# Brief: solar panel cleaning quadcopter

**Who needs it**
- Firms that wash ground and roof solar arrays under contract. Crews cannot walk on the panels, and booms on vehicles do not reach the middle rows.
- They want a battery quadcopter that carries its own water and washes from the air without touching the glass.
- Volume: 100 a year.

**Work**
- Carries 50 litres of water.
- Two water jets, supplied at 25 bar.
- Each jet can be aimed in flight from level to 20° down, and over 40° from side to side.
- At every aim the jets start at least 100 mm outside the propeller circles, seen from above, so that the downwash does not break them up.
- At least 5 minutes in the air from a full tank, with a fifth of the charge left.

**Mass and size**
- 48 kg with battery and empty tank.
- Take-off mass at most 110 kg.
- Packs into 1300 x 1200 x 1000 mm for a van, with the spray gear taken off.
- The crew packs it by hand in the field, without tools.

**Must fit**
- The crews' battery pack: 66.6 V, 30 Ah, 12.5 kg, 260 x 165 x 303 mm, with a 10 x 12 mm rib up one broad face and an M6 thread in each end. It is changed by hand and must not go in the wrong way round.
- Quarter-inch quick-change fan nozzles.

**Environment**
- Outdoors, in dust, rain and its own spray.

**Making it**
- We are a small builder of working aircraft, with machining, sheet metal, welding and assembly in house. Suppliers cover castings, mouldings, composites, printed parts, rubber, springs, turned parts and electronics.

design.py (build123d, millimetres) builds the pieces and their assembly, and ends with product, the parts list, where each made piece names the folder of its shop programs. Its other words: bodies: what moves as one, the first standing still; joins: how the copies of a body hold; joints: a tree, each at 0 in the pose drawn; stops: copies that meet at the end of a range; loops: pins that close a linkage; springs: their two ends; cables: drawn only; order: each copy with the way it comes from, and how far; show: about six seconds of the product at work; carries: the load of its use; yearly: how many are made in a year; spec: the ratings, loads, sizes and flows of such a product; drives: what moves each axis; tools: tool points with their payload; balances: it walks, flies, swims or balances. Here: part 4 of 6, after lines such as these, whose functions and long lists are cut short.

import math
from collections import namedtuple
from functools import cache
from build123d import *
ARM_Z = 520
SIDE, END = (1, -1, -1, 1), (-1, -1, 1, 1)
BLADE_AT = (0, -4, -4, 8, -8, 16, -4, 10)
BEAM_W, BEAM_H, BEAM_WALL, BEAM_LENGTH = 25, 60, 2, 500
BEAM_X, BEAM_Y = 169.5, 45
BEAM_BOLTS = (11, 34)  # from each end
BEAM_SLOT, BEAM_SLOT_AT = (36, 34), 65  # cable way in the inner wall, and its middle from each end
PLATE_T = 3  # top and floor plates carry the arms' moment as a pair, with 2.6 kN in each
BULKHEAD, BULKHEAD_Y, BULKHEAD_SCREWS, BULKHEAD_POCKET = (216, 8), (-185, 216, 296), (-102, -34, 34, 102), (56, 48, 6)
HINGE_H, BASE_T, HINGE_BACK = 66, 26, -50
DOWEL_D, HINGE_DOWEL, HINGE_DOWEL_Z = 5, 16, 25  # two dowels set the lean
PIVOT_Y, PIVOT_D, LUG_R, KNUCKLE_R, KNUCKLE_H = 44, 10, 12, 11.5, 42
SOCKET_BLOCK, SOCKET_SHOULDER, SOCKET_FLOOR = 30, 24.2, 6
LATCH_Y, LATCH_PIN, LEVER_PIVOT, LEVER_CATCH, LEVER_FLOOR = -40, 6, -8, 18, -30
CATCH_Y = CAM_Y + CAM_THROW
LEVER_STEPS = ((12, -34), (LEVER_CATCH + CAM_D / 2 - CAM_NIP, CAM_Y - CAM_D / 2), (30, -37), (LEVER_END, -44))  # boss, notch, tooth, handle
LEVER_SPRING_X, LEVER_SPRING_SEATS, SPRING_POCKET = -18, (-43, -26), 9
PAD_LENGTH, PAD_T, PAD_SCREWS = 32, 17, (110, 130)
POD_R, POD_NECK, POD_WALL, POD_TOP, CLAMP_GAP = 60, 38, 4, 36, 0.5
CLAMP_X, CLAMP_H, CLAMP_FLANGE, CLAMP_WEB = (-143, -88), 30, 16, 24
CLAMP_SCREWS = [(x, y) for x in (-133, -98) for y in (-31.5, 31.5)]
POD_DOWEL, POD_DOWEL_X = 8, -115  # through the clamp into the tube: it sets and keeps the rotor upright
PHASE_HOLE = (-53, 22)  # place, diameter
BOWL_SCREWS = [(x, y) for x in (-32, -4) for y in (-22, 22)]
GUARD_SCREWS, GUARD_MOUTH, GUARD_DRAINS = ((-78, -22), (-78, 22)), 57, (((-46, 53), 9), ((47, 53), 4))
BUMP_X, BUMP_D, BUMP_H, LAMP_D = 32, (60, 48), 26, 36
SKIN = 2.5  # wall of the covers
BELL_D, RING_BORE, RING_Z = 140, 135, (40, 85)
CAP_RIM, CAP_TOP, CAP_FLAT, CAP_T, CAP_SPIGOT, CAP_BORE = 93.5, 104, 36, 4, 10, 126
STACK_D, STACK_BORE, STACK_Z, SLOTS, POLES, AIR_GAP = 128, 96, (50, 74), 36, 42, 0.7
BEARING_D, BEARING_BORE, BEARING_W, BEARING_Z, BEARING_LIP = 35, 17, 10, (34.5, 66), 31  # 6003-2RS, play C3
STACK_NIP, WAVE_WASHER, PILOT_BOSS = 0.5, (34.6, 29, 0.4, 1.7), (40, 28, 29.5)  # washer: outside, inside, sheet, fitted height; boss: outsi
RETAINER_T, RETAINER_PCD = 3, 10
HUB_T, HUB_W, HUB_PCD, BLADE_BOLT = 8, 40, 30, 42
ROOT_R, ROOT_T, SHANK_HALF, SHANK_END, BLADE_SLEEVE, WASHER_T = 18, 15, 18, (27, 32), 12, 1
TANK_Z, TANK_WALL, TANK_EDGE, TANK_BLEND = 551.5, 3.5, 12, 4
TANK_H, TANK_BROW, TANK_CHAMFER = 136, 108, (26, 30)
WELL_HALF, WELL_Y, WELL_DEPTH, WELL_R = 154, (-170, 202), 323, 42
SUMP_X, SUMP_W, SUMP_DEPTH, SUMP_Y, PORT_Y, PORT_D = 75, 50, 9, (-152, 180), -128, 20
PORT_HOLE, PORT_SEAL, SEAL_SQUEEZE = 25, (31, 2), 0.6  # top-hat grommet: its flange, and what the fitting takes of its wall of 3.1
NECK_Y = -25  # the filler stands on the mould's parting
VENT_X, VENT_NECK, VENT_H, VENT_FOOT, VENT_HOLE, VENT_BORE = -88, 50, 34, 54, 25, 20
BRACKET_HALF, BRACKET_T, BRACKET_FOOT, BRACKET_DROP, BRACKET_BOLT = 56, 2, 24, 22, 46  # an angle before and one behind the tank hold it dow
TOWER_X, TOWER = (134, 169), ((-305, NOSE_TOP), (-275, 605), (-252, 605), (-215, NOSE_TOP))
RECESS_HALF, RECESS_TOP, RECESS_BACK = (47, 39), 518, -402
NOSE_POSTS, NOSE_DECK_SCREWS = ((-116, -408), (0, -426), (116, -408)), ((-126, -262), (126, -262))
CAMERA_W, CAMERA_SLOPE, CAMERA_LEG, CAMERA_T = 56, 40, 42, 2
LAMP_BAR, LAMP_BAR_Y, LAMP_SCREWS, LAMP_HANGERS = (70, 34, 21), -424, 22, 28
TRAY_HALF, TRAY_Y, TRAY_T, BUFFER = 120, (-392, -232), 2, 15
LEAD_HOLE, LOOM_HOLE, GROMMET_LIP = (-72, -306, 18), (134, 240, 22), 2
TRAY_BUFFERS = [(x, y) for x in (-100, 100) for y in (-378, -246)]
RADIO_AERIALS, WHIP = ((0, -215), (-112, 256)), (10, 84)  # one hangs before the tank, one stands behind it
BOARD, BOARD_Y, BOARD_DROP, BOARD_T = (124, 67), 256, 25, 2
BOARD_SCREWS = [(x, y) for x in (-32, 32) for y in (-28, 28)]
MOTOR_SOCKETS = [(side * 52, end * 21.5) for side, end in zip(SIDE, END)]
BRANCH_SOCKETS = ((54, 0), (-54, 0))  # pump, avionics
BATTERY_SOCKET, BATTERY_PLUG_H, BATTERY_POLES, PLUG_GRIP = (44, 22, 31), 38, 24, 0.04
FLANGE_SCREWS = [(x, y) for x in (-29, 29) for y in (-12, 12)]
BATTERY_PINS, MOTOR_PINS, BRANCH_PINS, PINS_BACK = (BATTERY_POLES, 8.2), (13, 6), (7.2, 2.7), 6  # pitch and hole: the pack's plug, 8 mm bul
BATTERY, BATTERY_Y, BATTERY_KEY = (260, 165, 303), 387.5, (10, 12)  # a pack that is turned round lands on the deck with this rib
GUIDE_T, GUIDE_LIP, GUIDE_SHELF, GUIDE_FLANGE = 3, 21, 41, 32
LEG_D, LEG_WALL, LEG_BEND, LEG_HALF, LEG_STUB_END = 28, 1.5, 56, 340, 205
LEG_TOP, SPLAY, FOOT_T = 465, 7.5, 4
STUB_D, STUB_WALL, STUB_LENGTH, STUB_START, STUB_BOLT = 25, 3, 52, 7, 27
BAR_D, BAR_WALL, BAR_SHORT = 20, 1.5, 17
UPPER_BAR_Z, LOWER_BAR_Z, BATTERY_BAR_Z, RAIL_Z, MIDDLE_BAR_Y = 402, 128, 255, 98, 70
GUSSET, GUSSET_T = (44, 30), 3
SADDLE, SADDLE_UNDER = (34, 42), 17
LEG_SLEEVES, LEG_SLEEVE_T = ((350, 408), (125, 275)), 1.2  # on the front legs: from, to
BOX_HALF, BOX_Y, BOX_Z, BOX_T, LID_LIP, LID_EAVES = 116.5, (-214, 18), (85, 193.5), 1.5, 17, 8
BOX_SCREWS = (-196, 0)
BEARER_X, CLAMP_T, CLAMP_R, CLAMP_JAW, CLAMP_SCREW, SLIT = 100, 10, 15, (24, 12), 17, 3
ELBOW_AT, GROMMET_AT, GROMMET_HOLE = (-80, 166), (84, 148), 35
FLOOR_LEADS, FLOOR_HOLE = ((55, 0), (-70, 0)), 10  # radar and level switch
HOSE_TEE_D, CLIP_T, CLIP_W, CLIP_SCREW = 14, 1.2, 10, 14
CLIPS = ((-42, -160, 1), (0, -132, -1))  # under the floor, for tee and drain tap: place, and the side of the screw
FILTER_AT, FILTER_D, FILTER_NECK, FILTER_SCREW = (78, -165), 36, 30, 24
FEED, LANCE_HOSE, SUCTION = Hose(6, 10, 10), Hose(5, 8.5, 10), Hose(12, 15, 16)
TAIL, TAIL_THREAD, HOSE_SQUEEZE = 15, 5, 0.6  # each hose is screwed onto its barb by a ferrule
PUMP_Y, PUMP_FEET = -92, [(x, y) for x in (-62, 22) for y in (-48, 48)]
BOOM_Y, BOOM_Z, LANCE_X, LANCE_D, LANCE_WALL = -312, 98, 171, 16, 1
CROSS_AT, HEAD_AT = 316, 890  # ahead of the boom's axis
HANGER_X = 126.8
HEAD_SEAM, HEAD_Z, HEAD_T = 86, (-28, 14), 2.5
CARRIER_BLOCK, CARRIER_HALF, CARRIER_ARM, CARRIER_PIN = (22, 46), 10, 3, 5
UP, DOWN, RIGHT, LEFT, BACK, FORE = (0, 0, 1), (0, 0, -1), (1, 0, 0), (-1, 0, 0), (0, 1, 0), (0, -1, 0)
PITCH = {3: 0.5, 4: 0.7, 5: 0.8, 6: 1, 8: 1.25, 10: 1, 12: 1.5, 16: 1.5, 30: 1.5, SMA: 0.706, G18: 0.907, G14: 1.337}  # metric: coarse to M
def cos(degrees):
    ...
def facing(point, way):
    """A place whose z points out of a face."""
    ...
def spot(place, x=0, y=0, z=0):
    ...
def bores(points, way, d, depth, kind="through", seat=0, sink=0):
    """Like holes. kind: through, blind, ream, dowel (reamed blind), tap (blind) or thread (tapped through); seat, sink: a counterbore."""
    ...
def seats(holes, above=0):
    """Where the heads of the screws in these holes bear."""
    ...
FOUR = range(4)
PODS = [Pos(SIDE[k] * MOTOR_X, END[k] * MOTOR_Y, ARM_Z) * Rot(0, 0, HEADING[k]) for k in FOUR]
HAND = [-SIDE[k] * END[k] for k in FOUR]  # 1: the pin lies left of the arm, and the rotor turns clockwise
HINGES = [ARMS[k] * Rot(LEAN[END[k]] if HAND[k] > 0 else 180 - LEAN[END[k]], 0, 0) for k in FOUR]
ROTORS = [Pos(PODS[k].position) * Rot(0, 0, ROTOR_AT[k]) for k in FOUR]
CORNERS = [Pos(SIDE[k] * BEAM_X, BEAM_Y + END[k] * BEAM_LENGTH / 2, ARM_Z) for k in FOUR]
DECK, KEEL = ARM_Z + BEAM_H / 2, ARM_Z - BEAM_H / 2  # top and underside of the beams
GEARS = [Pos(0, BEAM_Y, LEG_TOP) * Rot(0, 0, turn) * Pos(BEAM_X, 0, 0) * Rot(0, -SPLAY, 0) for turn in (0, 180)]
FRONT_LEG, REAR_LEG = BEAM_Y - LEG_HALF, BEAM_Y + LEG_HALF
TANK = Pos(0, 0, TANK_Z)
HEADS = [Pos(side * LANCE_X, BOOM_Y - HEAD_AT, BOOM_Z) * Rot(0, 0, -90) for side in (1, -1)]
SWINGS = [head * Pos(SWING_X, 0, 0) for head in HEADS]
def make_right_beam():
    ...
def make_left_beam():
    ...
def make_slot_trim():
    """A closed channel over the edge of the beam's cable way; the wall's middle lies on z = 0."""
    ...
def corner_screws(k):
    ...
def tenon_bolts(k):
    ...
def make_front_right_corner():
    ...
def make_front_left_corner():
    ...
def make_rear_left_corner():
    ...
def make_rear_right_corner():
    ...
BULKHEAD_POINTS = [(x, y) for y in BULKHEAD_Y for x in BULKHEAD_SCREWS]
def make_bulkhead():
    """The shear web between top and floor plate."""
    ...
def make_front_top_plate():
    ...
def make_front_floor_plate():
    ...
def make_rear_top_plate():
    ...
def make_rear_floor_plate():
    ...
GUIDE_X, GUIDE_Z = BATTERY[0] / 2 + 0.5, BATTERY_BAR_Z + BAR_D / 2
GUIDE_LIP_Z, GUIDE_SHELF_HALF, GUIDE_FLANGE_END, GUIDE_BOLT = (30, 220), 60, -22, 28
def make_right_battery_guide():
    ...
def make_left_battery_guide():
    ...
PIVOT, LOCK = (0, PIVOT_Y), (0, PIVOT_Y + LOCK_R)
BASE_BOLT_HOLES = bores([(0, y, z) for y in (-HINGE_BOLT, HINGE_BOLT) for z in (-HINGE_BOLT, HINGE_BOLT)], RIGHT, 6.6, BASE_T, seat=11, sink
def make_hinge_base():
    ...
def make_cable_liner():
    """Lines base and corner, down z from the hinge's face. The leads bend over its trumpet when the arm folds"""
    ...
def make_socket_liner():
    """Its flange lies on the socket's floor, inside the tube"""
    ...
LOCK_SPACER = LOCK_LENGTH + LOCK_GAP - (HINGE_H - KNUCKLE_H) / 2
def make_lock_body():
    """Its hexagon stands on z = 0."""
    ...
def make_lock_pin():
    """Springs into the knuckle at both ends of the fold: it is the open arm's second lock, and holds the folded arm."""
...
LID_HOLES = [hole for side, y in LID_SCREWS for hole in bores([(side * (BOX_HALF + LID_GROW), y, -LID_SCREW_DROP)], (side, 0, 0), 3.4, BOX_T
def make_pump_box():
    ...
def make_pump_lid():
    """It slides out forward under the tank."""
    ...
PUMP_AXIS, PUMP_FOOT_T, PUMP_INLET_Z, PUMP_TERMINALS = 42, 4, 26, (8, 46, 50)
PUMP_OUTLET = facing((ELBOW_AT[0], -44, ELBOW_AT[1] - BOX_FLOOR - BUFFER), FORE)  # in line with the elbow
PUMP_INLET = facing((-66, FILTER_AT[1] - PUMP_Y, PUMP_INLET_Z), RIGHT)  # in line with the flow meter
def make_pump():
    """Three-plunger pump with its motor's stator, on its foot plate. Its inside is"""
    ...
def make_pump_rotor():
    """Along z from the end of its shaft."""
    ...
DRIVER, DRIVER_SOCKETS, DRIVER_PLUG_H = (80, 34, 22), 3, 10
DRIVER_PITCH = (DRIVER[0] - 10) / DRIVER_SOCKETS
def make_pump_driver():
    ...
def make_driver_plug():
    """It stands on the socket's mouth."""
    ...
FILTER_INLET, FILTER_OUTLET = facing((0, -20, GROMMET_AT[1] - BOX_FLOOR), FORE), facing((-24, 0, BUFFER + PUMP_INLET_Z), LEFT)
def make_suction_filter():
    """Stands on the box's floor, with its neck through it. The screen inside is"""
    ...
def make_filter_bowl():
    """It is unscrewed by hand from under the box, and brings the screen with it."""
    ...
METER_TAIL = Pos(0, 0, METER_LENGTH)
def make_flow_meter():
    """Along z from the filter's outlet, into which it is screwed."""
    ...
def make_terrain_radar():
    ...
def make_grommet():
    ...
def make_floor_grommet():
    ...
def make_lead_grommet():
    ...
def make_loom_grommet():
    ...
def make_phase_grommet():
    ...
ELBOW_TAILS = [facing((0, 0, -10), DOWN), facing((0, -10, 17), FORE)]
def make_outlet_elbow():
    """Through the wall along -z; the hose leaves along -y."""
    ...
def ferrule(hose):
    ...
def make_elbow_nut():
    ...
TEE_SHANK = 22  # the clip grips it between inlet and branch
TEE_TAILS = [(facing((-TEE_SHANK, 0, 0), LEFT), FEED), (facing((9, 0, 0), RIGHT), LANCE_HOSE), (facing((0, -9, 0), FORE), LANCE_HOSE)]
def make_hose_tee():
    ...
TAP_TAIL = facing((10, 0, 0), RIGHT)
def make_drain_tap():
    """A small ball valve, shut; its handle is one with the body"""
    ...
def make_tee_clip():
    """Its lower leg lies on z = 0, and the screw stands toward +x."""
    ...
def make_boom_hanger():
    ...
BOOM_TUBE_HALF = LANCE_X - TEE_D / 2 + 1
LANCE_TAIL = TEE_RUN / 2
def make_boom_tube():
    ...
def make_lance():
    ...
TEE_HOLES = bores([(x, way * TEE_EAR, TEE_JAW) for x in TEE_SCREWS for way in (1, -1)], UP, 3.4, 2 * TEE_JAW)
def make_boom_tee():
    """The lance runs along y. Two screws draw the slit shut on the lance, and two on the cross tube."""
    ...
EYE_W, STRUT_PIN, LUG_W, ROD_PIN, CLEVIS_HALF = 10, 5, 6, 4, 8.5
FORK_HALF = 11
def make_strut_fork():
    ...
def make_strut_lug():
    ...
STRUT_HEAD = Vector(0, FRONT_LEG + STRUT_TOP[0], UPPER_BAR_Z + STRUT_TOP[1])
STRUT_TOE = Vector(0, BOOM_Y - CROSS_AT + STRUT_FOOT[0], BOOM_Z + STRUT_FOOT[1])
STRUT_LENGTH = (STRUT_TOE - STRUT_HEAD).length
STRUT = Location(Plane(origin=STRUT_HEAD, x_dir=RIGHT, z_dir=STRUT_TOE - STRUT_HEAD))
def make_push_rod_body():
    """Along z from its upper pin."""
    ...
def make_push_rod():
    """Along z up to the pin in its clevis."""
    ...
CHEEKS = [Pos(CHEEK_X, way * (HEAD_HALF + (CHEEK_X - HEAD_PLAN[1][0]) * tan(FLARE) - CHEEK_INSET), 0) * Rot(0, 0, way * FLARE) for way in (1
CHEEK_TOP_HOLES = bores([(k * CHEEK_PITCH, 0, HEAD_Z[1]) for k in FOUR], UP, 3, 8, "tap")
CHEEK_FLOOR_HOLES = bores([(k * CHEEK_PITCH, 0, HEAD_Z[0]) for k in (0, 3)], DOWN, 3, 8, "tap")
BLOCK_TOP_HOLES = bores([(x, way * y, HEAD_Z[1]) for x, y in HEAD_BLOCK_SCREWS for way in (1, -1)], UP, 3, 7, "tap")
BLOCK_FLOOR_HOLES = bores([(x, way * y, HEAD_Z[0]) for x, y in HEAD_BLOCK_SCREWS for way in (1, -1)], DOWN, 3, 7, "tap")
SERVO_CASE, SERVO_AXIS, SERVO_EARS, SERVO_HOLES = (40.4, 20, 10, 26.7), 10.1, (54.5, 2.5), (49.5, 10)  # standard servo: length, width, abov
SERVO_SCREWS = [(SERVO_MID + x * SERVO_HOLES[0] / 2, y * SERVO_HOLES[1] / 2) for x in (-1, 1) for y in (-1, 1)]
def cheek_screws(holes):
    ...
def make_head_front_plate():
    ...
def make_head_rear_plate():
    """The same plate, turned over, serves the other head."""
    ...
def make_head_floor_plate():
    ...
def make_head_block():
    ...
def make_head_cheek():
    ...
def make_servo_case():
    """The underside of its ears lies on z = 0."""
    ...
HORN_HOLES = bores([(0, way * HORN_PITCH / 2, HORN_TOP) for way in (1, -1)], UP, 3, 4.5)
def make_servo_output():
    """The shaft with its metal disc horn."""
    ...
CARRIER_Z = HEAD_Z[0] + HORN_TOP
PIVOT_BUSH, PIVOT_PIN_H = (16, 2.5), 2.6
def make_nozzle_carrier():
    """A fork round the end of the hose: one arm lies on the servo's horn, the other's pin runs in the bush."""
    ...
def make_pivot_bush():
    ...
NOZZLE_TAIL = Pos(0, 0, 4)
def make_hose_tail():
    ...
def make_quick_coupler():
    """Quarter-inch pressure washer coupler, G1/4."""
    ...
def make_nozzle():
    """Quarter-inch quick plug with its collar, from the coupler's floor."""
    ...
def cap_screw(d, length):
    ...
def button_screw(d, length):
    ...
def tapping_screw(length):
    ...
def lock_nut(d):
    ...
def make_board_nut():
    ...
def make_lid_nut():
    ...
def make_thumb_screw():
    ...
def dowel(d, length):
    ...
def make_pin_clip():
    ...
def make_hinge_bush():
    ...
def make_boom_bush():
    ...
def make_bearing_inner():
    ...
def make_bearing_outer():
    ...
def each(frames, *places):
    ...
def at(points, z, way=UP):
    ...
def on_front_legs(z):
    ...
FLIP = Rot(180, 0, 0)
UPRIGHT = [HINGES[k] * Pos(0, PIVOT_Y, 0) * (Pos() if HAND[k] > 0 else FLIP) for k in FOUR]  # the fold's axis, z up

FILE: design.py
BLADE_BOLTS = each(ROTORS, *[Rot(0, 0, turn) * Pos(BLADE_BOLT, 0, BLADE_Z) for turn in (0, 180)])
BLADES = [bolt * Rot(0, 0, turn) for bolt, turn in zip(BLADE_BOLTS, BLADE_AT)]
PAD = Location(Plane(origin=(sum(PAD_SCREWS) / 2, LEVER_STEPS[3][1], 0), x_dir=RIGHT, z_dir=FORE))
CORNER_POINTS = [point for k in FOUR for point in corner_screws(k)]
GUIDE_POINTS = [point for k in (2, 3) for point in corner_screws(k)[1:]]
TENON_POINTS = [point for k in FOUR for point in tenon_bolts(k)]
BARS = ((FRONT_LEG, UPPER_BAR_Z), (FRONT_LEG, LOWER_BAR_Z), (REAR_LEG, BATTERY_BAR_Z), (REAR_LEG, LOWER_BAR_Z))
INWARD = {1: Rot(0, 0, 180), -1: Pos()}
LEG_STUBS = [Pos(side * leg_x(z), y, z) * INWARD[side] for side in (1, -1) for y, z in BARS]
RAIL_STUBS = [Pos(side * leg_x(RAIL_Z), MIDDLE_BAR_Y, RAIL_Z) * INWARD[side] * Rot(-90, 0, 0) for side in (1, -1)]
BAR_BOLTS = [facing((side * (leg_x(z) - STUB_BOLT), y, z), FORE) for side in (1, -1) for y, z in BARS] + at([(side * (leg_x(RAIL_Z) - RAIL_STUB_BOLT), MIDDLE_BAR_Y) for side in (1, -1)], RAIL_Z)
SADDLES = [Pos(corner.position.X, corner.position.Y - end * sum(BEAM_BOLTS) / 2, LEG_TOP) for corner, end in zip(CORNERS, END)]
SHELF_BOLTS = [(side * (GUIDE_X - GUIDE_BOLT), REAR_LEG) for side in (1, -1)]
BOARD_TOP = Pos(0, BOARD_Y, DECK - BOARD_DROP)
BRACKET_POINTS = [(x, y) for y in BULKHEAD_Y[:2] for x in BULKHEAD_SCREWS[1:3]]
LOCKS = [hinge * Pos(*LOCK) * (FLIP if hand > 0 else Pos()) for hinge, hand in zip(HINGES, HAND)]  # z down
AERIALS = at(RADIO_AERIALS[:1], KEEL - PLATE_T, DOWN) + at(RADIO_AERIALS[1:], DECK + PLATE_T)
LAMP_AT = Pos(0, LAMP_BAR_Y, RECESS_TOP)
CAMERA_AT = LAMP_AT * Pos(0, 0, -LAMP_BAR[2])
BOX, LID, PUMP = Pos(0, BOX_MID, BOX_FLOOR), Pos(0, BOX_MID, BOX_Z[1]), Pos(0, PUMP_Y, BOX_FLOOR + BUFFER)
PUMP_POINTS = [(x, PUMP_Y + y) for x, y in PUMP_FEET]
ELBOW = Location(Plane(origin=(ELBOW_AT[0], BOX_Y[0], ELBOW_AT[1]), x_dir=RIGHT, z_dir=FORE))
BEARERS = [Pos(side * BEARER_X, 0, 0) for side in (1, -1)]
HANGERS = [Pos(side * HANGER_X, FRONT_LEG, LOWER_BAR_Z) for side in (1, -1)]
TEES = [Pos(side * LANCE_X, BOOM_Y - ahead, BOOM_Z) * INWARD[side] * turn for ahead, turn in ((0, FLIP), (CROSS_AT, Pos())) for side in (1, -1)]  # under the crossbar, the screws go in from below
STRUT_CLAMPS = [Pos(0, FRONT_LEG, UPPER_BAR_Z), Pos(0, BOOM_Y - CROSS_AT, BOOM_Z)]
PINCHES = [STRUT_CLAMPS[0] * Pos(0, BAR_D / 2 + 5, 0), STRUT_CLAMPS[1] * Pos(0, -LANCE_D / 2 - 5, 0)]
STRUT_PINS = [facing(point, RIGHT) for point in (STRUT_HEAD, STRUT_TOE)]
SERVOS = each(SWINGS, Pos(0, 0, HEAD_Z[0]))
REAR_PLATE_TURN = (Pos(), Pos(0, 0, HEAD_T) * FLIP)
PORT_Z = TANK_Z + SUMP_Z - PORT_SEAL[1]
CLIPS_AT = [Location(Plane(origin=(x, y, BOX_Z[0]), x_dir=(0, way, 0), z_dir=DOWN)) for x, y, way in CLIPS]
HOSE_TEE, DRAIN_TAP = [Pos(spot(clip, z=HOSE_TEE_D / 2 + CLIP_T)) * Pos(x, 0, 0) for clip, x in zip(CLIPS_AT, (TEE_SHANK - 8, 0))]
OUTLET, LEVEL_SWITCH = [Pos(side * SUMP_X, PORT_Y, PORT_Z) * FLIP for side in (1, -1)]
FILTER = Pos(*FILTER_AT, BOX_FLOOR)
DRIVER_AT = Pos(PUMP_TERMINALS[0], BOX_Y[1] - BOX_T, BOX_FLOOR + DRIVER[1] / 2 + 3) * Rot(90, 0, 0)  # on the rear wall, sockets up
NOZZLE_TAILS = each(SWINGS, facing((CARRIER_BLOCK[0], 0, 0), LEFT))

AT = {
    "Right beam": [Pos(BEAM_X, BEAM_Y, ARM_Z)],
    "Left beam": [Pos(-BEAM_X, BEAM_Y, ARM_Z)],
    "Slot trim": [Pos(side * (BEAM_X - (BEAM_W - BEAM_WALL) / 2), BEAM_Y + end * (BEAM_LENGTH / 2 - BEAM_SLOT_AT), ARM_Z) * Rot(0, -90 * side, 0) for side in (1, -1) for end in (-1, 1)],
    "Front right corner": CORNERS[:1],
    "Front left corner": CORNERS[1:2],
    "Rear left corner": CORNERS[2:3],
    "Rear right corner": CORNERS[3:],
    "Front top plate": [Pos(0, 0, DECK)],
    "Front floor plate": [Pos(0, 0, KEEL - PLATE_T)],
    "Rear top plate": [Pos(0, 0, DECK)],
    "Rear floor plate": [Pos(0, 0, KEEL - PLATE_T)],
    "Floor plate screw": at(CORNER_POINTS, KEEL - PLATE_T, DOWN),
    "Bulkhead": [Pos(0, y, ARM_Z) * Rot(0, 0, turn) for y, turn in zip(BULKHEAD_Y, (0, 180, 0))],
    "Bulkhead screw": at([point for point in BULKHEAD_POINTS if point not in BRACKET_POINTS], KEEL - PLATE_T, DOWN) + at(BULKHEAD_POINTS, DECK + PLATE_T),
    "Lead grommet": at([LEAD_HOLE], KEEL),
    "Loom grommet": at([LOOM_HOLE], KEEL),
    "Top plate screw": at([point for point in CORNER_POINTS if point not in GUIDE_POINTS], DECK + PLATE_T),
    "Tenon screw": at(TENON_POINTS, DECK + PLATE_T),
    "Right battery guide": [Pos(GUIDE_X, BATTERY_Y, GUIDE_Z)],
    "Left battery guide": [Pos(-GUIDE_X, BATTERY_Y, GUIDE_Z)],
    "Guide screw": at(GUIDE_POINTS, DECK + PLATE_T + GUIDE_T),
    "Shelf bolt": at(SHELF_BOLTS, GUIDE_Z + GUIDE_T),
    "Shelf nut": at(SHELF_BOLTS, GUIDE_Z - BAR_D, DOWN),
    "Battery": [Pos(0, BATTERY_Y, BATTERY_Z)],

    "Battery screw": each([Pos(0, BATTERY_Y, BATTERY_Z)], *seats(BATTERY_HOLES, GUIDE_T)),
    "Distribution board": [BOARD_TOP * Pos(0, 0, -BOARD_T)],
    "Board standoff": each([BOARD_TOP], *at(BOARD_SCREWS, 0)),
    "Board nut": each([BOARD_TOP], *at(BOARD_SCREWS, -BOARD_T, DOWN)),
    "Board screw": each([BOARD_TOP], *at(BOARD_SCREWS, BOARD_DROP + PLATE_T)),
    "Board tray": [BOARD_TOP],
    "Board potting": [BOARD_TOP],
    "Motor socket": each([BOARD_TOP], *outward(MOTOR_SOCKETS)),
    "Motor plug": each([BOARD_TOP], *each(outward(MOTOR_SOCKETS), Pos(0, -MOTOR_PINS[0] / 2, MOTOR_AXIS))),
    "Motor return plug": each([BOARD_TOP], *each(outward(MOTOR_SOCKETS), Pos(0, MOTOR_PINS[0] / 2, MOTOR_AXIS))),
    "Branch socket": each([BOARD_TOP], *outward(BRANCH_SOCKETS)),
    "Branch plug": each([BOARD_TOP], *outward(BRANCH_SOCKETS)),
    "Battery socket": [BOARD_TOP],
    "Socket gasket": [BOARD_TOP * Pos(0, 0, FLANGE_TOP)],
    "Socket screw": each([BOARD_TOP], *at(FLANGE_SCREWS, BOARD_DROP + PLATE_T)),
    "Battery plug": [BOARD_TOP * Pos(0, 0, BATTERY_SOCKET[2])],
    "Tray buffer": at(TRAY_BUFFERS, KEEL),
    "Tray screw": at(TRAY_BUFFERS, KEEL - PLATE_T, DOWN) + at(TRAY_BUFFERS, MODULE_Z),
    "Avionics tray": [Pos(0, 0, TRAY_Z)],
    "Flight controller": [Pos(0, -350, MODULE_Z)],
    "Radio unit": [Pos(74, -345, MODULE_Z)],
    "Bus hub": [Pos(-74, -346, MODULE_Z)],
    "Converter": [Pos(0, -268, MODULE_Z)],
    "RTK receiver": at([(64, -250), (-64, -250)], DECK + PLATE_T),
    "RTK aerial": at([(side * sum(TOWER_X) / 2, -263) for side in (1, -1)], DECK + PLATE_T),
    "Radio aerial": AERIALS,
    "Aerial nut": each(AERIALS, FLIP * Pos(0, 0, PLATE_T)),
    "Nose chin": [Pos()],
    "Nose gasket": [Pos(0, 0, GASKET_Z)],
    "Nose cover": [Pos()],
    "Chin screw": seats(CHIN_HOLES),
    "Cover front screw": at(NOSE_POSTS, COVER_SEAT),
    "Cover rear screw": at(NOSE_DECK_SCREWS, DECK_SEAT),
    "Lamp bar": [LAMP_AT],
    "Camera bracket": [CAMERA_AT],
    "Camera": [CAMERA_AT * CAMERA_FACE * Pos(0, 0, -CAMERA_T)],
    "Camera screw": seats(LAMP_ROOF_HOLES) + each([CAMERA_AT], *at([(LAMP_SCREWS, 0), (-LAMP_SCREWS, 0)], -CAMERA_T, DOWN)) + each([CAMERA_AT * CAMERA_FACE], *at(CAMERA_SCREWS, 0)),
    "Tank": [TANK],
    "Vent neck": [TANK * Pos(VENT_X, NECK_Y, TANK_H)],
    "Tank cap": [TANK * Pos(VENT_X, NECK_Y, TANK_H + VENT_H)],
    "Filler strainer": [TANK * FILLER],
    "Strainer gauze": [TANK * FILLER],
    "Filler lid": [TANK * FILLER],
    "Tank insert": each([TANK], *seats(TANK_INSERTS)),
    "Tank bracket": [Pos(0, y, KEEL - PLATE_T) * Rot(0, 0, turn) for y, turn in zip(WELL_Y, (180, 0))],
    "Bracket screw": at(BRACKET_POINTS, KEEL - PLATE_T - BRACKET_T, DOWN),
    "Tank screw": each([TANK], *seats(TANK_MOUNT_HOLES, BRACKET_T)),
    "Tank pad": at([(BEAM_X, 0), (-BEAM_X, 0)], DECK),
    "Port seal": each([TANK], *seats(TANK_PORTS)),
    "Tank outlet": [OUTLET],
    "Level switch": [LEVEL_SWITCH],
    "Hinge base": HINGES,
    "Hinge bolt": each(HINGES, *seats(BASE_BOLT_HOLES)),
    "Hinge dowel": each(HINGES, *[facing((-BASE_T - HINGE_DOWEL / 2, 0, way * HINGE_DOWEL_Z), RIGHT) for way in (1, -1)]),
    "Cable liner": each(HINGES, facing((0, 0, 0), RIGHT)),
    "Socket liner": each(HINGES, facing((0, 0, 0), RIGHT)),
    "Lock body": each(LOCKS, Pos(0, 0, HINGE_H / 2 + LOCK_SPACER)),
    "Lock pin": each(LOCKS, Pos(0, 0, HINGE_H / 2 + LOCK_SPACER)),
    "Lock spacer": each(LOCKS, Pos(0, 0, HINGE_H / 2)),
    "Lock plug": each(LOCKS, FLIP * Pos(0, 0, HINGE_H / 2)),
    "Hinge pin": each(UPRIGHT, Pos(0, 0, HINGE_H / 2)),
    "Pin clip": each(UPRIGHT, Pos(0, 0, -HINGE_H / 2 - PIN_GROOVE[1] - 0.05)),
    "Hinge bush": each(UPRIGHT, Pos(0, 0, KNUCKLE_H / 2), FLIP * Pos(0, 0, KNUCKLE_H / 2)),
    "Arm socket": HINGES,
    "Lever pin": [HINGES[k] * Pos(LEVER_PIVOT, LATCH_Y, 0) * (Pos() if HAND[k] > 0 else FLIP) * Pos(0, 0, -32.5) for k in FOUR],
    "Catch pin": each(HINGES, Pos(LEVER_CATCH, CATCH_Y, HINGE_H / 2)),
    "Catch nut": each(HINGES, facing((LEVER_CATCH, CATCH_Y, -HINGE_H / 2), DOWN)),
    "Latch lever": HINGES,
    "Latch spring": each(HINGES, facing((LEVER_SPRING_X, LEVER_SPRING_SEATS[1], 0), FORE)),
    "Lever pad": each(HINGES, PAD),
    "Pad screw": each(HINGES, *seats(PAD_HOLES)),
    "Front arm tube": each(HINGES[:2], Pos(SOCKET_FLOOR, 0, 0)),
    "Rear arm tube": each(HINGES[2:], Pos(SOCKET_FLOOR, 0, 0)),
    "Tube screw": each(HINGES, *seats(TUBE_SCREW_HOLES)),
    "Motor base": PODS,
    "Pod dowel": each(PODS, Pos(POD_DOWEL_X, 0, CLAMP_H - POD_DOWEL)),
    "Clamp cap": each(PODS, Pos(CLAMP_X[0], 0, 0) * FLIP),
    "Clamp screw": each(PODS, *at(CLAMP_SCREWS, -CLAMP_FLANGE, DOWN)),
    "Clamp shroud": PODS,
    "Shroud screw": each(PODS, *seats(SHROUD_HOLES)),
    "Pod guard": PODS,
    "Guard screw": each(PODS, *at(GUARD_SCREWS, POD_TOP + SKIN)),
    "Pod bowl": PODS,
    "Bowl screw": each(PODS, *at(BOWL_SCREWS, ESC_FLOOR - SKIN, DOWN)),
    "Position lamp": each(PODS, Pos(BUMP_X, 0, BUMP_FLOOR)),
    "Speed controller": PODS,
    "Controller screw": each(PODS, *seats(ESC_HOLES)),
    "Phase grommet": each(PODS, Pos(PHASE_HOLE[0], 0, POD_TOP)),
    "Stator carrier": PODS,
    "Carrier screw": each(PODS, *seats(CARRIER_SCREW_HOLES)),
    "Stator stack": each(PODS, Pos(0, 0, STACK_Z[0])),
    "Stator winding": each(PODS, Pos(0, 0, STACK_Z[0] - COIL_H), Pos(0, 0, STACK_Z[1])),
    "Bearing outer ring": each(PODS, *[Pos(0, 0, z) for z in BEARING_Z]),
    "Bearing inner ring": each(PODS, *[Pos(0, 0, z) for z in BEARING_Z]),
    "Bearing spacer": each(PODS, Pos(0, 0, BEARING_Z[0] + BEARING_W + STACK_NIP)),
    "Wave washer": each(PODS, Pos(0, 0, WASHER_SEAT)),
    "Shaft spacer": each(ROTORS, Pos(0, 0, BEARING_Z[0] + BEARING_W)),
    "Motor shaft": ROTORS,
    "Shaft retainer": each(ROTORS, Pos(0, 0, BEARING_Z[0] - RETAINER_T)),
    "Retainer screw": each(ROTORS, *[Pos(0, 0, BEARING_Z[0] - RETAINER_T) * place for place in seats(RETAINER_HOLES)]),
    "Bell cap": ROTORS,
    "Flux ring": each(ROTORS, Pos(0, 0, RING_Z[0])),
    "Ring pin": each(ROTORS, *seats(ring_pin_holes(RING_Z[1]), -0.1)),
    "Magnet ring": each(ROTORS, Pos(0, 0, STACK_Z[0])),
    "Propeller hub": each(ROTORS, Pos(0, 0, CAP_TOP)),
    "Hub screw": each(ROTORS, *[Pos(0, 0, CAP_TOP) * place for place in seats(HUB_SCREW_HOLES)]),
    "Hub plate": each(ROTORS, Pos(0, 0, HUB_PLATE_Z)),
    "Blade sleeve": each(BLADE_BOLTS, Pos(0, 0, -BLADE_STACK / 2)),
    "Blade washer": each(BLADE_BOLTS, Pos(0, 0, -BLADE_STACK / 2), Pos(0, 0, ROOT_T / 2)),
    "Blade ring": each(BLADE_BOLTS, Pos(0, 0, SLEEVE_LENGTH / 2)),
    "Blade screw": each(ROTORS, *[Pos(0, 0, HUB_PLATE_Z) * place for place in seats(HUB_PLATE_HOLES)]),
    "Clockwise blade": [place for n, place in enumerate(BLADES) if HAND[n // 2] > 0],
    "Anticlockwise blade": [place for n, place in enumerate(BLADES) if HAND[n // 2] < 0],
    "Leg": GEARS,
    "Side rail": each(GEARS, Pos(0, -LEG_HALF, (RAIL_Z - LEG_TOP) / cos(SPLAY)) * Rot(0, 0, 90)),
    "Leg stub": LEG_STUBS,
    "Rail stub": RAIL_STUBS,
    "Upper gusset": each(LEG_STUBS[::4], Rot(90, 0, 0) * Pos(0, 0, -GUSSET_T / 2)),
    "Lower gusset": each(LEG_STUBS[::4], Rot(90, 0, 0) * Pos(0, 0, -GUSSET_T / 2)),
    "Foot": each(GEARS, *[Rot(0, 0, turn) * Pos(0, LEG_BEND - LEG_HALF, LEG_BEND - LEG_H) for turn in (0, 180)]),
    "Upper leg sleeve": on_front_legs(LEG_SLEEVES[0][0]),
    "Lower leg sleeve": on_front_legs(LEG_SLEEVES[1][0]),
    "Leg saddle": SADDLES,
    "Saddle cap": SADDLES,
    "Leg plug": each(SADDLES, Rot(90, 0, 0)),
    "Leg bolt": at(TENON_POINTS, LEG_TOP - SADDLE_UNDER, DOWN),
    "Upper crossbar": [Pos(-bar_half(UPPER_BAR_Z), FRONT_LEG, UPPER_BAR_Z)],
    "Lower crossbar": [Pos(-bar_half(LOWER_BAR_Z), y, LOWER_BAR_Z) for y in (FRONT_LEG, REAR_LEG)] + [Pos(-bar_half(LOWER_BAR_Z), MIDDLE_BAR_Y, RAIL_Z) * Rot(90, 0, 0)],
    "Battery crossbar": [Pos(-bar_half(BATTERY_BAR_Z), REAR_LEG, BATTERY_BAR_Z)],
    "Crossbar bolt": each(BAR_BOLTS, Pos(0, 0, STUB_D / 2)),
    "Crossbar nut": each(BAR_BOLTS, FLIP * Pos(0, 0, STUB_D / 2)),
    "Box bearer": BEARERS,
    "Boom hanger": HANGERS,
    "Pinch screw": each(BEARERS, *[clamp_holes(*place)[0].place for place in BEARER_CLAMPS]) + each(HANGERS, clamp_holes(0, 0)[0].place),
    "Pump box": [BOX],
    "Box screw": at([(side * BEARER_X, y) for side in (1, -1) for y in BOX_SCREWS], BOX_FLOOR),
    "Pump lid": [LID],
    "Lid screw": each([LID], *seats(LID_HOLES)),
    "Lid nut": each([LID], *[place * FLIP for place in seats(LID_HOLES, -BOX_T - LID_GROW)]),
    "Pump buffer": at(PUMP_POINTS, BOX_FLOOR),
    "Pump screw": at(PUMP_POINTS, BOX_Z[0], DOWN) + at(PUMP_POINTS, BOX_FLOOR + BUFFER + PUMP_FOOT_T),
    "Pump": [PUMP],
    "Pump rotor": [PUMP * facing((20, 0, PUMP_AXIS), RIGHT)],
    "Pump driver": [DRIVER_AT],
    "Driver plug": [Pos(spot(DRIVER_AT, n * DRIVER_PITCH, DRIVER[1] / 2, DRIVER[2] / 2)) for n in (1, 0, -1)],
    "Suction filter": [FILTER],
    "Filter bowl": [FILTER * Pos(0, 0, -BOX_T - 0.5)],
    "Filter screw": at(FILTER_SCREWS, BOX_Z[0], DOWN),
    "Flow meter": [FILTER * FILTER_OUTLET],
    "Terrain radar": [Pos(0, PUMP_Y, BOX_Z[0]) * FLIP],
    "Grommet": [facing((GROMMET_AT[0], BOX_Y[0], GROMMET_AT[1]), FORE)],
    "Floor grommet": at(FLOOR_LEADS, BOX_FLOOR),
    "Outlet elbow": [ELBOW],
    "Elbow nut": [ELBOW * Pos(0, 0, -BOX_T) * FLIP],
    "Hose tee": [HOSE_TEE],
    "Drain tap": [DRAIN_TAP],
    "Tee clip": CLIPS_AT,
    "Clip screw": at(CLIP_SCREWS, BOX_Z[0] - 2 * CLIP_T, DOWN),
    "Clip nut": at(CLIP_SCREWS, BOX_FLOOR),
    "Suction ferrule": [OUTLET * OUTLET_TAIL, FILTER * FILTER_INLET, FILTER * FILTER_OUTLET * METER_TAIL, PUMP * PUMP_INLET],
    "Feed ferrule": [PUMP * PUMP_OUTLET, *each([ELBOW], *ELBOW_TAILS), HOSE_TEE * TEE_TAILS[0][0], LEVEL_SWITCH * DRAIN_TAIL, DRAIN_TAP * TAP_TAIL],
    "Lance ferrule": [*[HOSE_TEE * tail for tail, _ in TEE_TAILS[1:]], *each(NOZZLE_TAILS, NOZZLE_TAIL)],
    "Boom bush": [facing((side * (HANGER_X + CLAMP_T / 2), BOOM_Y, BOOM_Z), (side, 0, 0)) for side in (1, -1)],
    "Boom tube": [Pos(-BOOM_TUBE_HALF, BOOM_Y - ahead, BOOM_Z) for ahead in (0, CROSS_AT)],
    "Boom tee": TEES,
    "Tee screw": each(TEES, *seats(TEE_HOLES)),
    "Tee nut": each(TEES, *[facing(spot(hole.place, z=-hole.depth), DOWN) for hole in TEE_HOLES]),
    "Lance": [Pos(side * LANCE_X, BOOM_Y + LANCE_TAIL, BOOM_Z) * Rot(0, 0, -90) for side in (1, -1)],
    "Strut fork": STRUT_CLAMPS[:1],
    "Strut lug": STRUT_CLAMPS[1:],
    "Strut clamp screw": each(PINCHES, Pos(0, 0, 6)),
    "Strut clamp nut": each(PINCHES, FLIP * Pos(0, 0, 6)),
    "Push rod body": [STRUT],
    "Push rod": [STRUT * Pos(0, 0, STRUT_LENGTH)],
    "Strut pin": [STRUT_PINS[0] * FLIP * Pos(0, 0, FORK_HALF)],
    "Strut pin nut": [STRUT_PINS[0] * Pos(0, 0, FORK_HALF)],
    "Rod pin": [STRUT_PINS[1] * FLIP * Pos(0, 0, CLEVIS_HALF)],
    "Rod pin nut": [STRUT_PINS[1] * Pos(0, 0, CLEVIS_HALF)],
    "Head block": HEADS,
    "Head cheek": each(HEADS, *CHEEKS),
    "Head floor plate": each(HEADS, Pos(0, 0, HEAD_Z[0] - HEAD_T)),
    "Head front plate": each(HEADS, Pos(0, 0, HEAD_Z[1])),
    "Head rear plate": [head * Pos(0, 0, HEAD_Z[1]) * turn for head, turn in zip(HEADS, REAR_PLATE_TURN)],
    "Head floor screw": each(HEADS, *seats(BLOCK_FLOOR_HOLES, HEAD_T), *[place * Pos(0, 0, HEAD_T) for place in cheek_screws(CHEEK_FLOOR_HOLES)]),
    "Head top screw": [head * place * Pos(0, 0, HEAD_T) for h, head in enumerate(HEADS) for place in seats([BLOCK_TOP_HOLES[1 - h], *BLOCK_TOP_HOLES[2:]]) + cheek_screws(CHEEK_TOP_HOLES)],
    "Servo case": SERVOS,
    "Servo output": SERVOS,
    "Servo screw": each(SERVOS, *at(SERVO_SCREWS, -HEAD_T, DOWN)),
    "Servo nut": each(SERVOS, *at(SERVO_SCREWS, SERVO_EARS[1])),
    "Nozzle carrier": SWINGS,
    "Horn screw": each(SWINGS, *at([hole.place.position for hole in HORN_HOLES], CARRIER_Z + CARRIER_ARM)),
    "Pivot bush": each(SWINGS, Pos(0, 0, HEAD_Z[1] - PIVOT_BUSH[1])),
    "Hose tail": NOZZLE_TAILS,
    "Quick coupler": each(SWINGS, facing((CARRIER_BLOCK[1], 0, 0), RIGHT)),
    "Nozzle": each(SWINGS, facing((CARRIER_BLOCK[1] + 16, 0, 0), RIGHT)),
}


def put(piece, name):
    return [place * piece for place in AT[name]]


if __name__ == "__main__":
    assembly = Compound(children=[
        *put(make_right_beam(), "Right beam"),  # Right beam
        *put(make_left_beam(), "Left beam"),  # Left beam
        *put(make_slot_trim(), "Slot trim"),  # Slot trim
        *put(make_front_right_corner(), "Front right corner"),  # Front right corner
        *put(make_front_left_corner(), "Front left corner"),  # Front left corner
        *put(make_rear_left_corner(), "Rear left corner"),  # Rear left corner
        *put(make_rear_right_corner(), "Rear right corner"),  # Rear right corner
        *put(make_front_top_plate(), "Front top plate"),  # Front top plate
        *put(make_front_floor_plate(), "Front floor plate"),  # Front floor plate
        *put(make_rear_top_plate(), "Rear top plate"),  # Rear top plate
        *put(make_rear_floor_plate(), "Rear floor plate"),  # Rear floor plate
        *put(button_screw(5, 12), "Floor plate screw"),  # Floor plate screw
        *put(make_bulkhead(), "Bulkhead"),  # Bulkhead
        *put(button_screw(4, 12), "Bulkhead screw"),  # Bulkhead screw
        *put(make_lead_grommet(), "Lead grommet"),  # Lead grommet
        *put(make_loom_grommet(), "Loom grommet"),  # Loom grommet
        *put(button_screw(5, 12), "Top plate screw"),  # Top plate screw
        *put(button_screw(6, 16), "Tenon screw"),  # Tenon screw
        *put(make_right_battery_guide(), "Right battery guide"),  # Right battery guide
        *put(make_left_battery_guide(), "Left battery guide"),  # Left battery guide
        *put(button_screw(5, 16), "Guide screw"),  # Guide screw
        *put(button_screw(5, 30), "Shelf bolt"),  # Shelf bolt
        *put(lock_nut(5), "Shelf nut"),  # Shelf nut
        *put(make_battery(), "Battery"),  # Battery
        *put(make_thumb_screw(), "Battery screw"),  # Battery screw
        *put(make_distribution_board(), "Distribution board"),  # Distribution board
        *put(make_board_standoff(), "Board standoff"),  # Board standoff
        *put(make_board_nut(), "Board nut"),  # Board nut
        *put(button_screw(3, 8), "Board screw"),  # Board screw
        *put(make_board_tray(), "Board tray"),  # Board tray
        *put(make_board_potting(), "Board potting"),  # Board potting
        *put(make_motor_socket(), "Motor socket"),  # Motor socket
        *put(make_motor_plug(), "Motor plug"),  # Motor plug
        *put(make_motor_return_plug(), "Motor return plug"),  # Motor return plug
        *put(make_branch_socket(), "Branch socket"),  # Branch socket
        *put(make_branch_plug(), "Branch plug"),  # Branch plug
        *put(make_battery_socket(), "Battery socket"),  # Battery socket
        *put(make_socket_gasket(), "Socket gasket"),  # Socket gasket
        *put(button_screw(4, 10), "Socket screw"),  # Socket screw
        *put(make_battery_plug(), "Battery plug"),  # Battery plug
        *put(make_rubber_buffer(), "Tray buffer"),  # Tray buffer
        *put(button_screw(4, 8), "Tray screw"),  # Tray screw
        *put(make_avionics_tray(), "Avionics tray"),  # Avionics tray
        *put(make_flight_controller(), "Flight controller"),  # Flight controller
        *put(make_radio_unit(), "Radio unit"),  # Radio unit
        *put(make_bus_hub(), "Bus hub"),  # Bus hub
        *put(make_converter(), "Converter"),  # Converter
        *put(make_rtk_receiver(), "RTK receiver"),  # RTK receiver
        *put(make_rtk_aerial(), "RTK aerial"),  # RTK aerial
        *put(make_radio_aerial(), "Radio aerial"),  # Radio aerial
        *put(make_aerial_nut(), "Aerial nut"),  # Aerial nut
        *put(make_nose_chin(), "Nose chin"),  # Nose chin
        *put(make_nose_gasket(), "Nose gasket"),  # Nose gasket
        *put(make_nose_cover(), "Nose cover"),  # Nose cover
        *put(button_screw(3, 16), "Chin screw"),  # Chin screw
        *put(tapping_screw(13), "Cover front screw"),  # Cover front screw
        *put(button_screw(3, 25), "Cover rear screw"),  # Cover rear screw
        *put(make_lamp_bar(), "Lamp bar"),  # Lamp bar
        *put(make_camera_bracket(), "Camera bracket"),  # Camera bracket
        *put(make_camera(), "Camera"),  # Camera
        *put(button_screw(3, 8), "Camera screw"),  # Camera screw
        *put(make_tank(), "Tank"),  # Tank
        *put(make_vent_neck(), "Vent neck"),  # Vent neck
        *put(make_tank_cap(), "Tank cap"),  # Tank cap
        *put(make_filler_strainer(), "Filler strainer"),  # Filler strainer
        *put(make_strainer_gauze(), "Strainer gauze"),  # Strainer gauze
        *put(make_filler_lid(), "Filler lid"),  # Filler lid
        *put(make_tank_insert(), "Tank insert"),  # Tank insert
        *put(make_tank_bracket(), "Tank bracket"),  # Tank bracket
        *put(cap_screw(4, 14), "Bracket screw"),  # Bracket screw
        *put(cap_screw(6, 10), "Tank screw"),  # Tank screw
        *put(make_tank_pad(), "Tank pad"),  # Tank pad
        *put(make_port_seal(), "Port seal"),  # Port seal
        *put(make_tank_outlet(), "Tank outlet"),  # Tank outlet
        *put(make_level_switch(), "Level switch"),  # Level switch
        *put(make_hinge_base(), "Hinge base"),  # Hinge base
        *put(cap_screw(6, 25), "Hinge bolt"),  # Hinge bolt
        *put(dowel(DOWEL_D, HINGE_DOWEL), "Hinge dowel"),  # Hinge dowel
        *put(make_cable_liner(), "Cable liner"),  # Cable liner
        *put(make_socket_liner(), "Socket liner"),  # Socket liner
        *put(make_lock_body(), "Lock body"),  # Lock body
        *put(make_lock_pin(), "Lock pin"),  # Lock pin
        *put(make_lock_spacer(), "Lock spacer"),  # Lock spacer
        *put(make_lock_plug(), "Lock plug"),  # Lock plug
        *put(make_hinge_pin(), "Hinge pin"),  # Hinge pin
        *put(make_pin_clip(), "Pin clip"),  # Pin clip
        *put(make_hinge_bush(), "Hinge bush"),  # Hinge bush

        *put(make_arm_socket(), "Arm socket"),  # Arm socket
        *put(dowel(LATCH_PIN, 65), "Lever pin"),  # Lever pin
        *put(make_catch_pin(), "Catch pin"),  # Catch pin
        *put(lock_nut(6), "Catch nut"),  # Catch nut
        *put(make_latch_lever(), "Latch lever"),  # Latch lever
        *put(make_latch_spring(), "Latch spring"),  # Latch spring
        *put(make_lever_pad(), "Lever pad"),  # Lever pad
        *put(button_screw(3, 12), "Pad screw"),  # Pad screw
        *put(make_front_arm_tube(), "Front arm tube"),  # Front arm tube
        *put(make_rear_arm_tube(), "Rear arm tube"),  # Rear arm tube
        *put(button_screw(5, 8), "Tube screw"),  # Tube screw
        *put(make_motor_base(), "Motor base"),  # Motor base
        *put(dowel(DOWEL_D, POD_DOWEL), "Pod dowel"),  # Pod dowel
        *put(make_clamp_cap(), "Clamp cap"),  # Clamp cap
        *put(cap_screw(5, 30), "Clamp screw"),  # Clamp screw
        *put(make_clamp_shroud(), "Clamp shroud"),  # Clamp shroud
        *put(button_screw(3, 30), "Shroud screw"),  # Shroud screw
        *put(make_pod_guard(), "Pod guard"),  # Pod guard
        *put(button_screw(3, 6), "Guard screw"),  # Guard screw
        *put(make_pod_bowl(), "Pod bowl"),  # Pod bowl
        *put(cap_screw(3, 8), "Bowl screw"),  # Bowl screw
        *put(make_position_lamp(), "Position lamp"),  # Position lamp
        *put(make_speed_controller(), "Speed controller"),  # Speed controller
        *put(cap_screw(3, 35), "Controller screw"),  # Controller screw
        *put(make_phase_grommet(), "Phase grommet"),  # Phase grommet
        *put(make_stator_carrier(), "Stator carrier"),  # Stator carrier
        *put(cap_screw(5, 12), "Carrier screw"),  # Carrier screw
        *put(make_stator_stack(), "Stator stack"),  # Stator stack
        *put(make_stator_coils(), "Stator winding"),  # Stator winding
        *put(make_bearing_outer(), "Bearing outer ring"),  # Bearing outer ring
        *put(make_bearing_inner(), "Bearing inner ring"),  # Bearing inner ring
        *put(make_bearing_spacer(), "Bearing spacer"),  # Bearing spacer
        *put(make_wave_washer(), "Wave washer"),  # Wave washer
        *put(make_shaft_spacer(), "Shaft spacer"),  # Shaft spacer
        *put(make_motor_shaft(), "Motor shaft"),  # Motor shaft
        *put(make_shaft_retainer(), "Shaft retainer"),  # Shaft retainer
        *put(cap_screw(3, 10), "Retainer screw"),  # Retainer screw
        *put(make_bell_cap(), "Bell cap"),  # Bell cap
        *put(make_flux_ring(), "Flux ring"),  # Flux ring
        *put(make_ring_pin(), "Ring pin"),  # Ring pin
        *put(make_magnet_ring(), "Magnet ring"),  # Magnet ring
        *put(make_propeller_hub(), "Propeller hub"),  # Propeller hub
        *put(cap_screw(5, 20), "Hub screw"),  # Hub screw
        *put(make_hub_plate(), "Hub plate"),  # Hub plate
        *put(make_blade_sleeve(), "Blade sleeve"),  # Blade sleeve
        *put(make_blade_washer(), "Blade washer"),  # Blade washer
        *put(make_blade_ring(), "Blade ring"),  # Blade ring
        *put(button_screw(8, 30), "Blade screw"),  # Blade screw
        *put(make_clockwise_blade(), "Clockwise blade"),  # Clockwise blade
        *put(make_anticlockwise_blade(), "Anticlockwise blade"),  # Anticlockwise blade
        *put(make_leg(), "Leg"),  # Leg
        *put(make_side_rail(), "Side rail"),  # Side rail
        *put(make_leg_stub(), "Leg stub"),  # Leg stub
        *put(make_rail_stub(), "Rail stub"),  # Rail stub
        *put(make_upper_gusset(), "Upper gusset"),  # Upper gusset
        *put(make_lower_gusset(), "Lower gusset"),  # Lower gusset
        *put(make_foot(), "Foot"),  # Foot
        *put(make_upper_leg_sleeve(), "Upper leg sleeve"),  # Upper leg sleeve
        *put(make_lower_leg_sleeve(), "Lower leg sleeve"),  # Lower leg sleeve
        *put(make_leg_saddle(), "Leg saddle"),  # Leg saddle
        *put(make_saddle_cap(), "Saddle cap"),  # Saddle cap
        *put(make_leg_plug(), "Leg plug"),  # Leg plug
        *put(cap_screw(6, 55), "Leg bolt"),  # Leg bolt
        *put(make_upper_crossbar(), "Upper crossbar"),  # Upper crossbar
        *put(make_lower_crossbar(), "Lower crossbar"),  # Lower crossbar
        *put(make_battery_crossbar(), "Battery crossbar"),  # Battery crossbar
        *put(button_screw(5, 35), "Crossbar bolt"),  # Crossbar bolt
        *put(lock_nut(5), "Crossbar nut"),  # Crossbar nut
        *put(make_box_bearer(), "Box bearer"),  # Box bearer
        *put(make_boom_hanger(), "Boom hanger"),  # Boom hanger
        *put(cap_screw(4, 20), "Pinch screw"),  # Pinch screw
        *put(make_pump_box(), "Pump box"),  # Pump box
        *put(cap_screw(4, 8), "Box screw"),  # Box screw
        *put(make_pump_lid(), "Pump lid"),  # Pump lid
        *put(button_screw(3, 6), "Lid screw"),  # Lid screw
        *put(make_lid_nut(), "Lid nut"),  # Lid nut
        *put(make_rubber_buffer(), "Pump buffer"),  # Pump buffer
        *put(button_screw(4, 8), "Pump screw"),  # Pump screw
        *put(make_pump(), "Pump"),  # Pump
        *put(make_pump_rotor(), "Pump rotor"),  # Pump rotor
        *put(make_pump_driver(), "Pump driver"),  # Pump driver
        *put(make_driver_plug(), "Driver plug"),  # Driver plug
        *put(make_suction_filter(), "Suction filter"),  # Suction filter
        *put(make_filter_bowl(), "Filter bowl"),  # Filter bowl
        *put(button_screw(4, 8), "Filter screw"),  # Filter screw
        *put(make_flow_meter(), "Flow meter"),  # Flow meter
        *put(make_terrain_radar(), "Terrain radar"),  # Terrain radar
        *put(make_grommet(), "Grommet"),  # Grommet
        *put(make_floor_grommet(), "Floor grommet"),  # Floor grommet
        *put(make_outlet_elbow(), "Outlet elbow"),  # Outlet elbow
        *put(make_elbow_nut(), "Elbow nut"),  # Elbow nut
        *put(make_hose_tee(), "Hose tee"),  # Hose tee
        *put(make_drain_tap(), "Drain tap"),  # Drain tap
        *put(make_tee_clip(), "Tee clip"),  # Tee clip
        *put(button_screw(4, 10), "Clip screw"),  # Clip screw
        *put(lock_nut(4), "Clip nut"),  # Clip nut
        *put(ferrule(SUCTION), "Suction ferrule"),  # Suction ferrule
        *put(ferrule(FEED), "Feed ferrule"),  # Feed ferrule
        *put(ferrule(LANCE_HOSE), "Lance ferrule"),  # Lance ferrule
        *put(make_boom_bush(), "Boom bush"),  # Boom bush
        *put(make_boom_tube(), "Boom tube"),  # Boom tube
        *put(make_boom_tee(), "Boom tee"),  # Boom tee
        *put(cap_screw(3, 16), "Tee screw"),  # Tee screw
        *put(lock_nut(3), "Tee nut"),  # Tee nut
        *put(make_lance(), "Lance"),  # Lance
        *put(make_strut_fork(), "Strut fork"),  # Strut fork
        *put(make_strut_lug(), "Strut lug"),  # Strut lug
        *put(cap_screw(4, 20), "Strut clamp screw"),  # Strut clamp screw
        *put(lock_nut(4), "Strut clamp nut"),  # Strut clamp nut
        *put(make_push_rod_body(), "Push rod body"),  # Push rod body
        *put(make_push_rod(), "Push rod"),  # Push rod
        *put(cap_screw(5, 30), "Strut pin"),  # Strut pin
        *put(lock_nut(5), "Strut pin nut"),  # Strut pin nut
        *put(cap_screw(4, 25), "Rod pin"),  # Rod pin
        *put(lock_nut(4), "Rod pin nut"),  # Rod pin nut
        *put(make_head_block(), "Head block"),  # Head block
        *put(make_head_cheek(), "Head cheek"),  # Head cheek
        *put(make_head_floor_plate(), "Head floor plate"),  # Head floor plate
        *put(make_head_front_plate(), "Head front plate"),  # Head front plate
        *put(make_head_rear_plate(), "Head rear plate"),  # Head rear plate
        *put(button_screw(3, 8), "Head floor screw"),  # Head floor screw
        *put(button_screw(3, 8), "Head top screw"),  # Head top screw
        *put(make_servo_case(), "Servo case"),  # Servo case
        *put(make_servo_output(), "Servo output"),  # Servo output
        *put(button_screw(3, 10), "Servo screw"),  # Servo screw
        *put(lock_nut(3), "Servo nut"),  # Servo nut
        *put(make_nozzle_carrier(), "Nozzle carrier"),  # Nozzle carrier
        *put(button_screw(3, 8), "Horn screw"),  # Horn screw
        *put(make_pivot_bush(), "Pivot bush"),  # Pivot bush
        *put(make_hose_tail(), "Hose tail"),  # Hose tail
        *put(make_quick_coupler(), "Quick coupler"),  # Quick coupler
        *put(make_nozzle(), "Nozzle"),  # Nozzle
    ])

# ---------------------------------------------------------------- Product

AL, AL_HARD, AL_SHEET, STAINLESS = "aluminium 6061-T6", "aluminium 7075-T6", "aluminium 5052-H32", "stainless steel 303"
ANODISED, POWDER, BLACK, GREY, CARBON = "#161616 anodised aluminium", "#161616 paint", "#1c1c1c plastic", "#c3c9d2 paint", "#383838 plastic"
MADE = {
    (AL, ANODISED): ["Right beam", "Left beam", "Front right corner", "Front left corner", "Rear left corner", "Rear right corner", "Bulkhead", "Hinge base", "Arm socket", "Motor base", "Clamp cap",
                     "Stator carrier", "Bell cap", "Leg saddle", "Saddle cap", "Upper crossbar", "Lower crossbar", "Battery crossbar", "Box bearer", "Boom hanger", "Head block", "Head cheek", "Nozzle carrier",
                     "Front top plate", "Front floor plate", "Rear top plate", "Rear floor plate", "Lock spacer"],
    (AL, "aluminium"): ["Bearing spacer", "Shaft spacer", "Leg plug"],
    (AL, POWDER): ["Leg", "Side rail", "Leg stub", "Rail stub", "Upper gusset", "Lower gusset"],
    (AL_HARD, ANODISED): ["Latch lever", "Propeller hub", "Hub plate"],
    (AL_SHEET, ANODISED): ["Right battery guide", "Left battery guide", "Camera bracket", "Tank bracket"],
    (AL_SHEET, "#22272e paint"): ["Pump box", "Pump lid"],
    (STAINLESS, "stainless steel"): ["Hinge pin", "Blade sleeve"],
    ("stainless steel 17-4 PH", "stainless steel"): ["Catch pin"],
    ("stainless steel 420", "stainless steel"): ["Motor shaft"],
    ("stainless steel 304", "stainless steel"): ["Latch spring", "Shaft retainer"],
    ("mild steel S235", POWDER): ["Flux ring"],
    ("phosphor bronze", "bronze"): ["Pivot bush"],
    ("PA6-GF30", BLACK): ["Pod guard", "Pod bowl", "Clamp shroud"],
    ("PA12", BLACK): ["Boom tee", "Strut fork", "Strut lug", "Filler strainer", "Cable liner", "Socket liner", "Board tray"],
    ("PA12", GREY): ["Nose cover", "Nose chin"],
    ("HDPE", "#f4f4f2 plastic"): ["Tank", "Vent neck"],
    ("acetal (POM)", BLACK): ["Lever pad", "Tank cap"],
    ("phenolic laminate", CARBON): ["Avionics tray", "Head front plate", "Head rear plate", "Head floor plate"],
    ("rubber EPDM", "black rubber"): ["Foot", "Tank pad", "Socket gasket"],
    ("foam", "black rubber"): ["Nose gasket"],
    ("FR4", "green"): ["Distribution board"],
}
BLACK_SCREWS = {
    "Guard screw": "ISO7380 M3x6", "Bowl screw": "ISO4762 M3x8", "Blade screw": "ISO7380 M8x30", "Pinch screw": "ISO4762 M4x20", "Tube screw": "ISO7380 M5x8", "Lid screw": "ISO7380 M3x6",
    "Clip screw": "ISO7380 M4x10",
}
STANDARD = {
    "Floor plate screw": "ISO7380 M5x12", "Top plate screw": "ISO7380 M5x12", "Bulkhead screw": "ISO7380 M4x12", "Tenon screw": "ISO7380 M6x16", "Guide screw": "ISO7380 M5x16", "Shelf bolt": "ISO7380 M5x30", "Shelf nut": "ISO7040 M5",
    "Board screw": "ISO7380 M3x8", "Board nut": "ISO4032 M3", "Tray screw": "ISO7380 M4x8", "Chin screw": "ISO7380 M3x16", "Cover front screw": "TAPPING 2.9x13", "Cover rear screw": "ISO7380 M3x25",
    "Camera screw": "ISO7380 M3x8", "Tank screw": "ISO4762 M6x10", "Hinge bolt": "ISO4762 M6x25", "Pin clip": "DIN6799 8", "Catch nut": "ISO7040 M6",
    "Hinge dowel": "ISO2338 5x16", "Pod dowel": "ISO2338 5x8", "Bracket screw": "ISO4762 M4x14", "Socket screw": "ISO7380 M4x10", "Filter screw": "ISO7380 M4x8",
    "Pad screw": "ISO7380 M3x12", "Clamp screw": "ISO4762 M5x30", "Shroud screw": "ISO7380 M3x30", "Controller screw": "ISO4762 M3x35", "Carrier screw": "ISO4762 M5x12",
    "Bearing outer ring": "BEARING 6003", "Bearing inner ring": "BEARING 6003", "Retainer screw": "ISO4762 M3x10", "Hub screw": "ISO4762 M5x20", "Leg bolt": "ISO4762 M6x55",
    "Crossbar bolt": "ISO7380 M5x35", "Crossbar nut": "ISO7040 M5", "Box screw": "ISO4762 M4x8", "Pump screw": "ISO7380 M4x8", "Lid nut": "CLINCH M3", "Clip nut": "ISO10511 M4",
    "Tee screw": "ISO4762 M3x16", "Tee nut": "ISO10511 M3", "Rod pin": "ISO4762 M4x25", "Rod pin nut": "ISO10511 M4",
    "Strut clamp screw": "ISO4762 M4x20", "Strut clamp nut": "ISO10511 M4", "Strut pin": "ISO4762 M5x30", "Strut pin nut": "ISO7040 M5",
    "Head floor screw": "ISO7380 M3x8", "Head top screw": "ISO7380 M3x8", "Servo screw": "ISO7380 M3x10", "Servo nut": "ISO10511 M3", "Horn screw": "ISO7380 M3x8",
}


def xyz(vector):
    return [round(v, 5) for v in Vector(vector)]


def female(holes):
    return [{"male": False, "d": hole.d, "pitch": PITCH[hole.d], "from": xyz(hole.place.position), "to": xyz(spot(hole.place, z=-hole.depth))} for hole in holes]


def male(d, start, end):
    return [{"male": True, "d": d, "pitch": PITCH[d], "from": [0, 0, start], "to": [0, 0, end]}]


def tail_thread(place, hose):
    return [{"male": True, "d": hose.thread, "pitch": PITCH[hose.thread], "from": xyz(place.position), "to": xyz(spot(place, z=TAIL_THREAD))}]


def ferrule_unit(hose, material, finish, grams):
    return unit(f"screw ferrule M{hose.thread} for hose {hose.bore} x {hose.d}", material, finish, grams, female(bores([(0, 0, 0)], DOWN, hose.thread, TAIL_THREAD + 1)))


def unit(name, material, finish, grams, threads=None):
    return {"bought": name, "material": material, "finish": finish, "grams": grams, **({"threads": threads} if threads else {})}
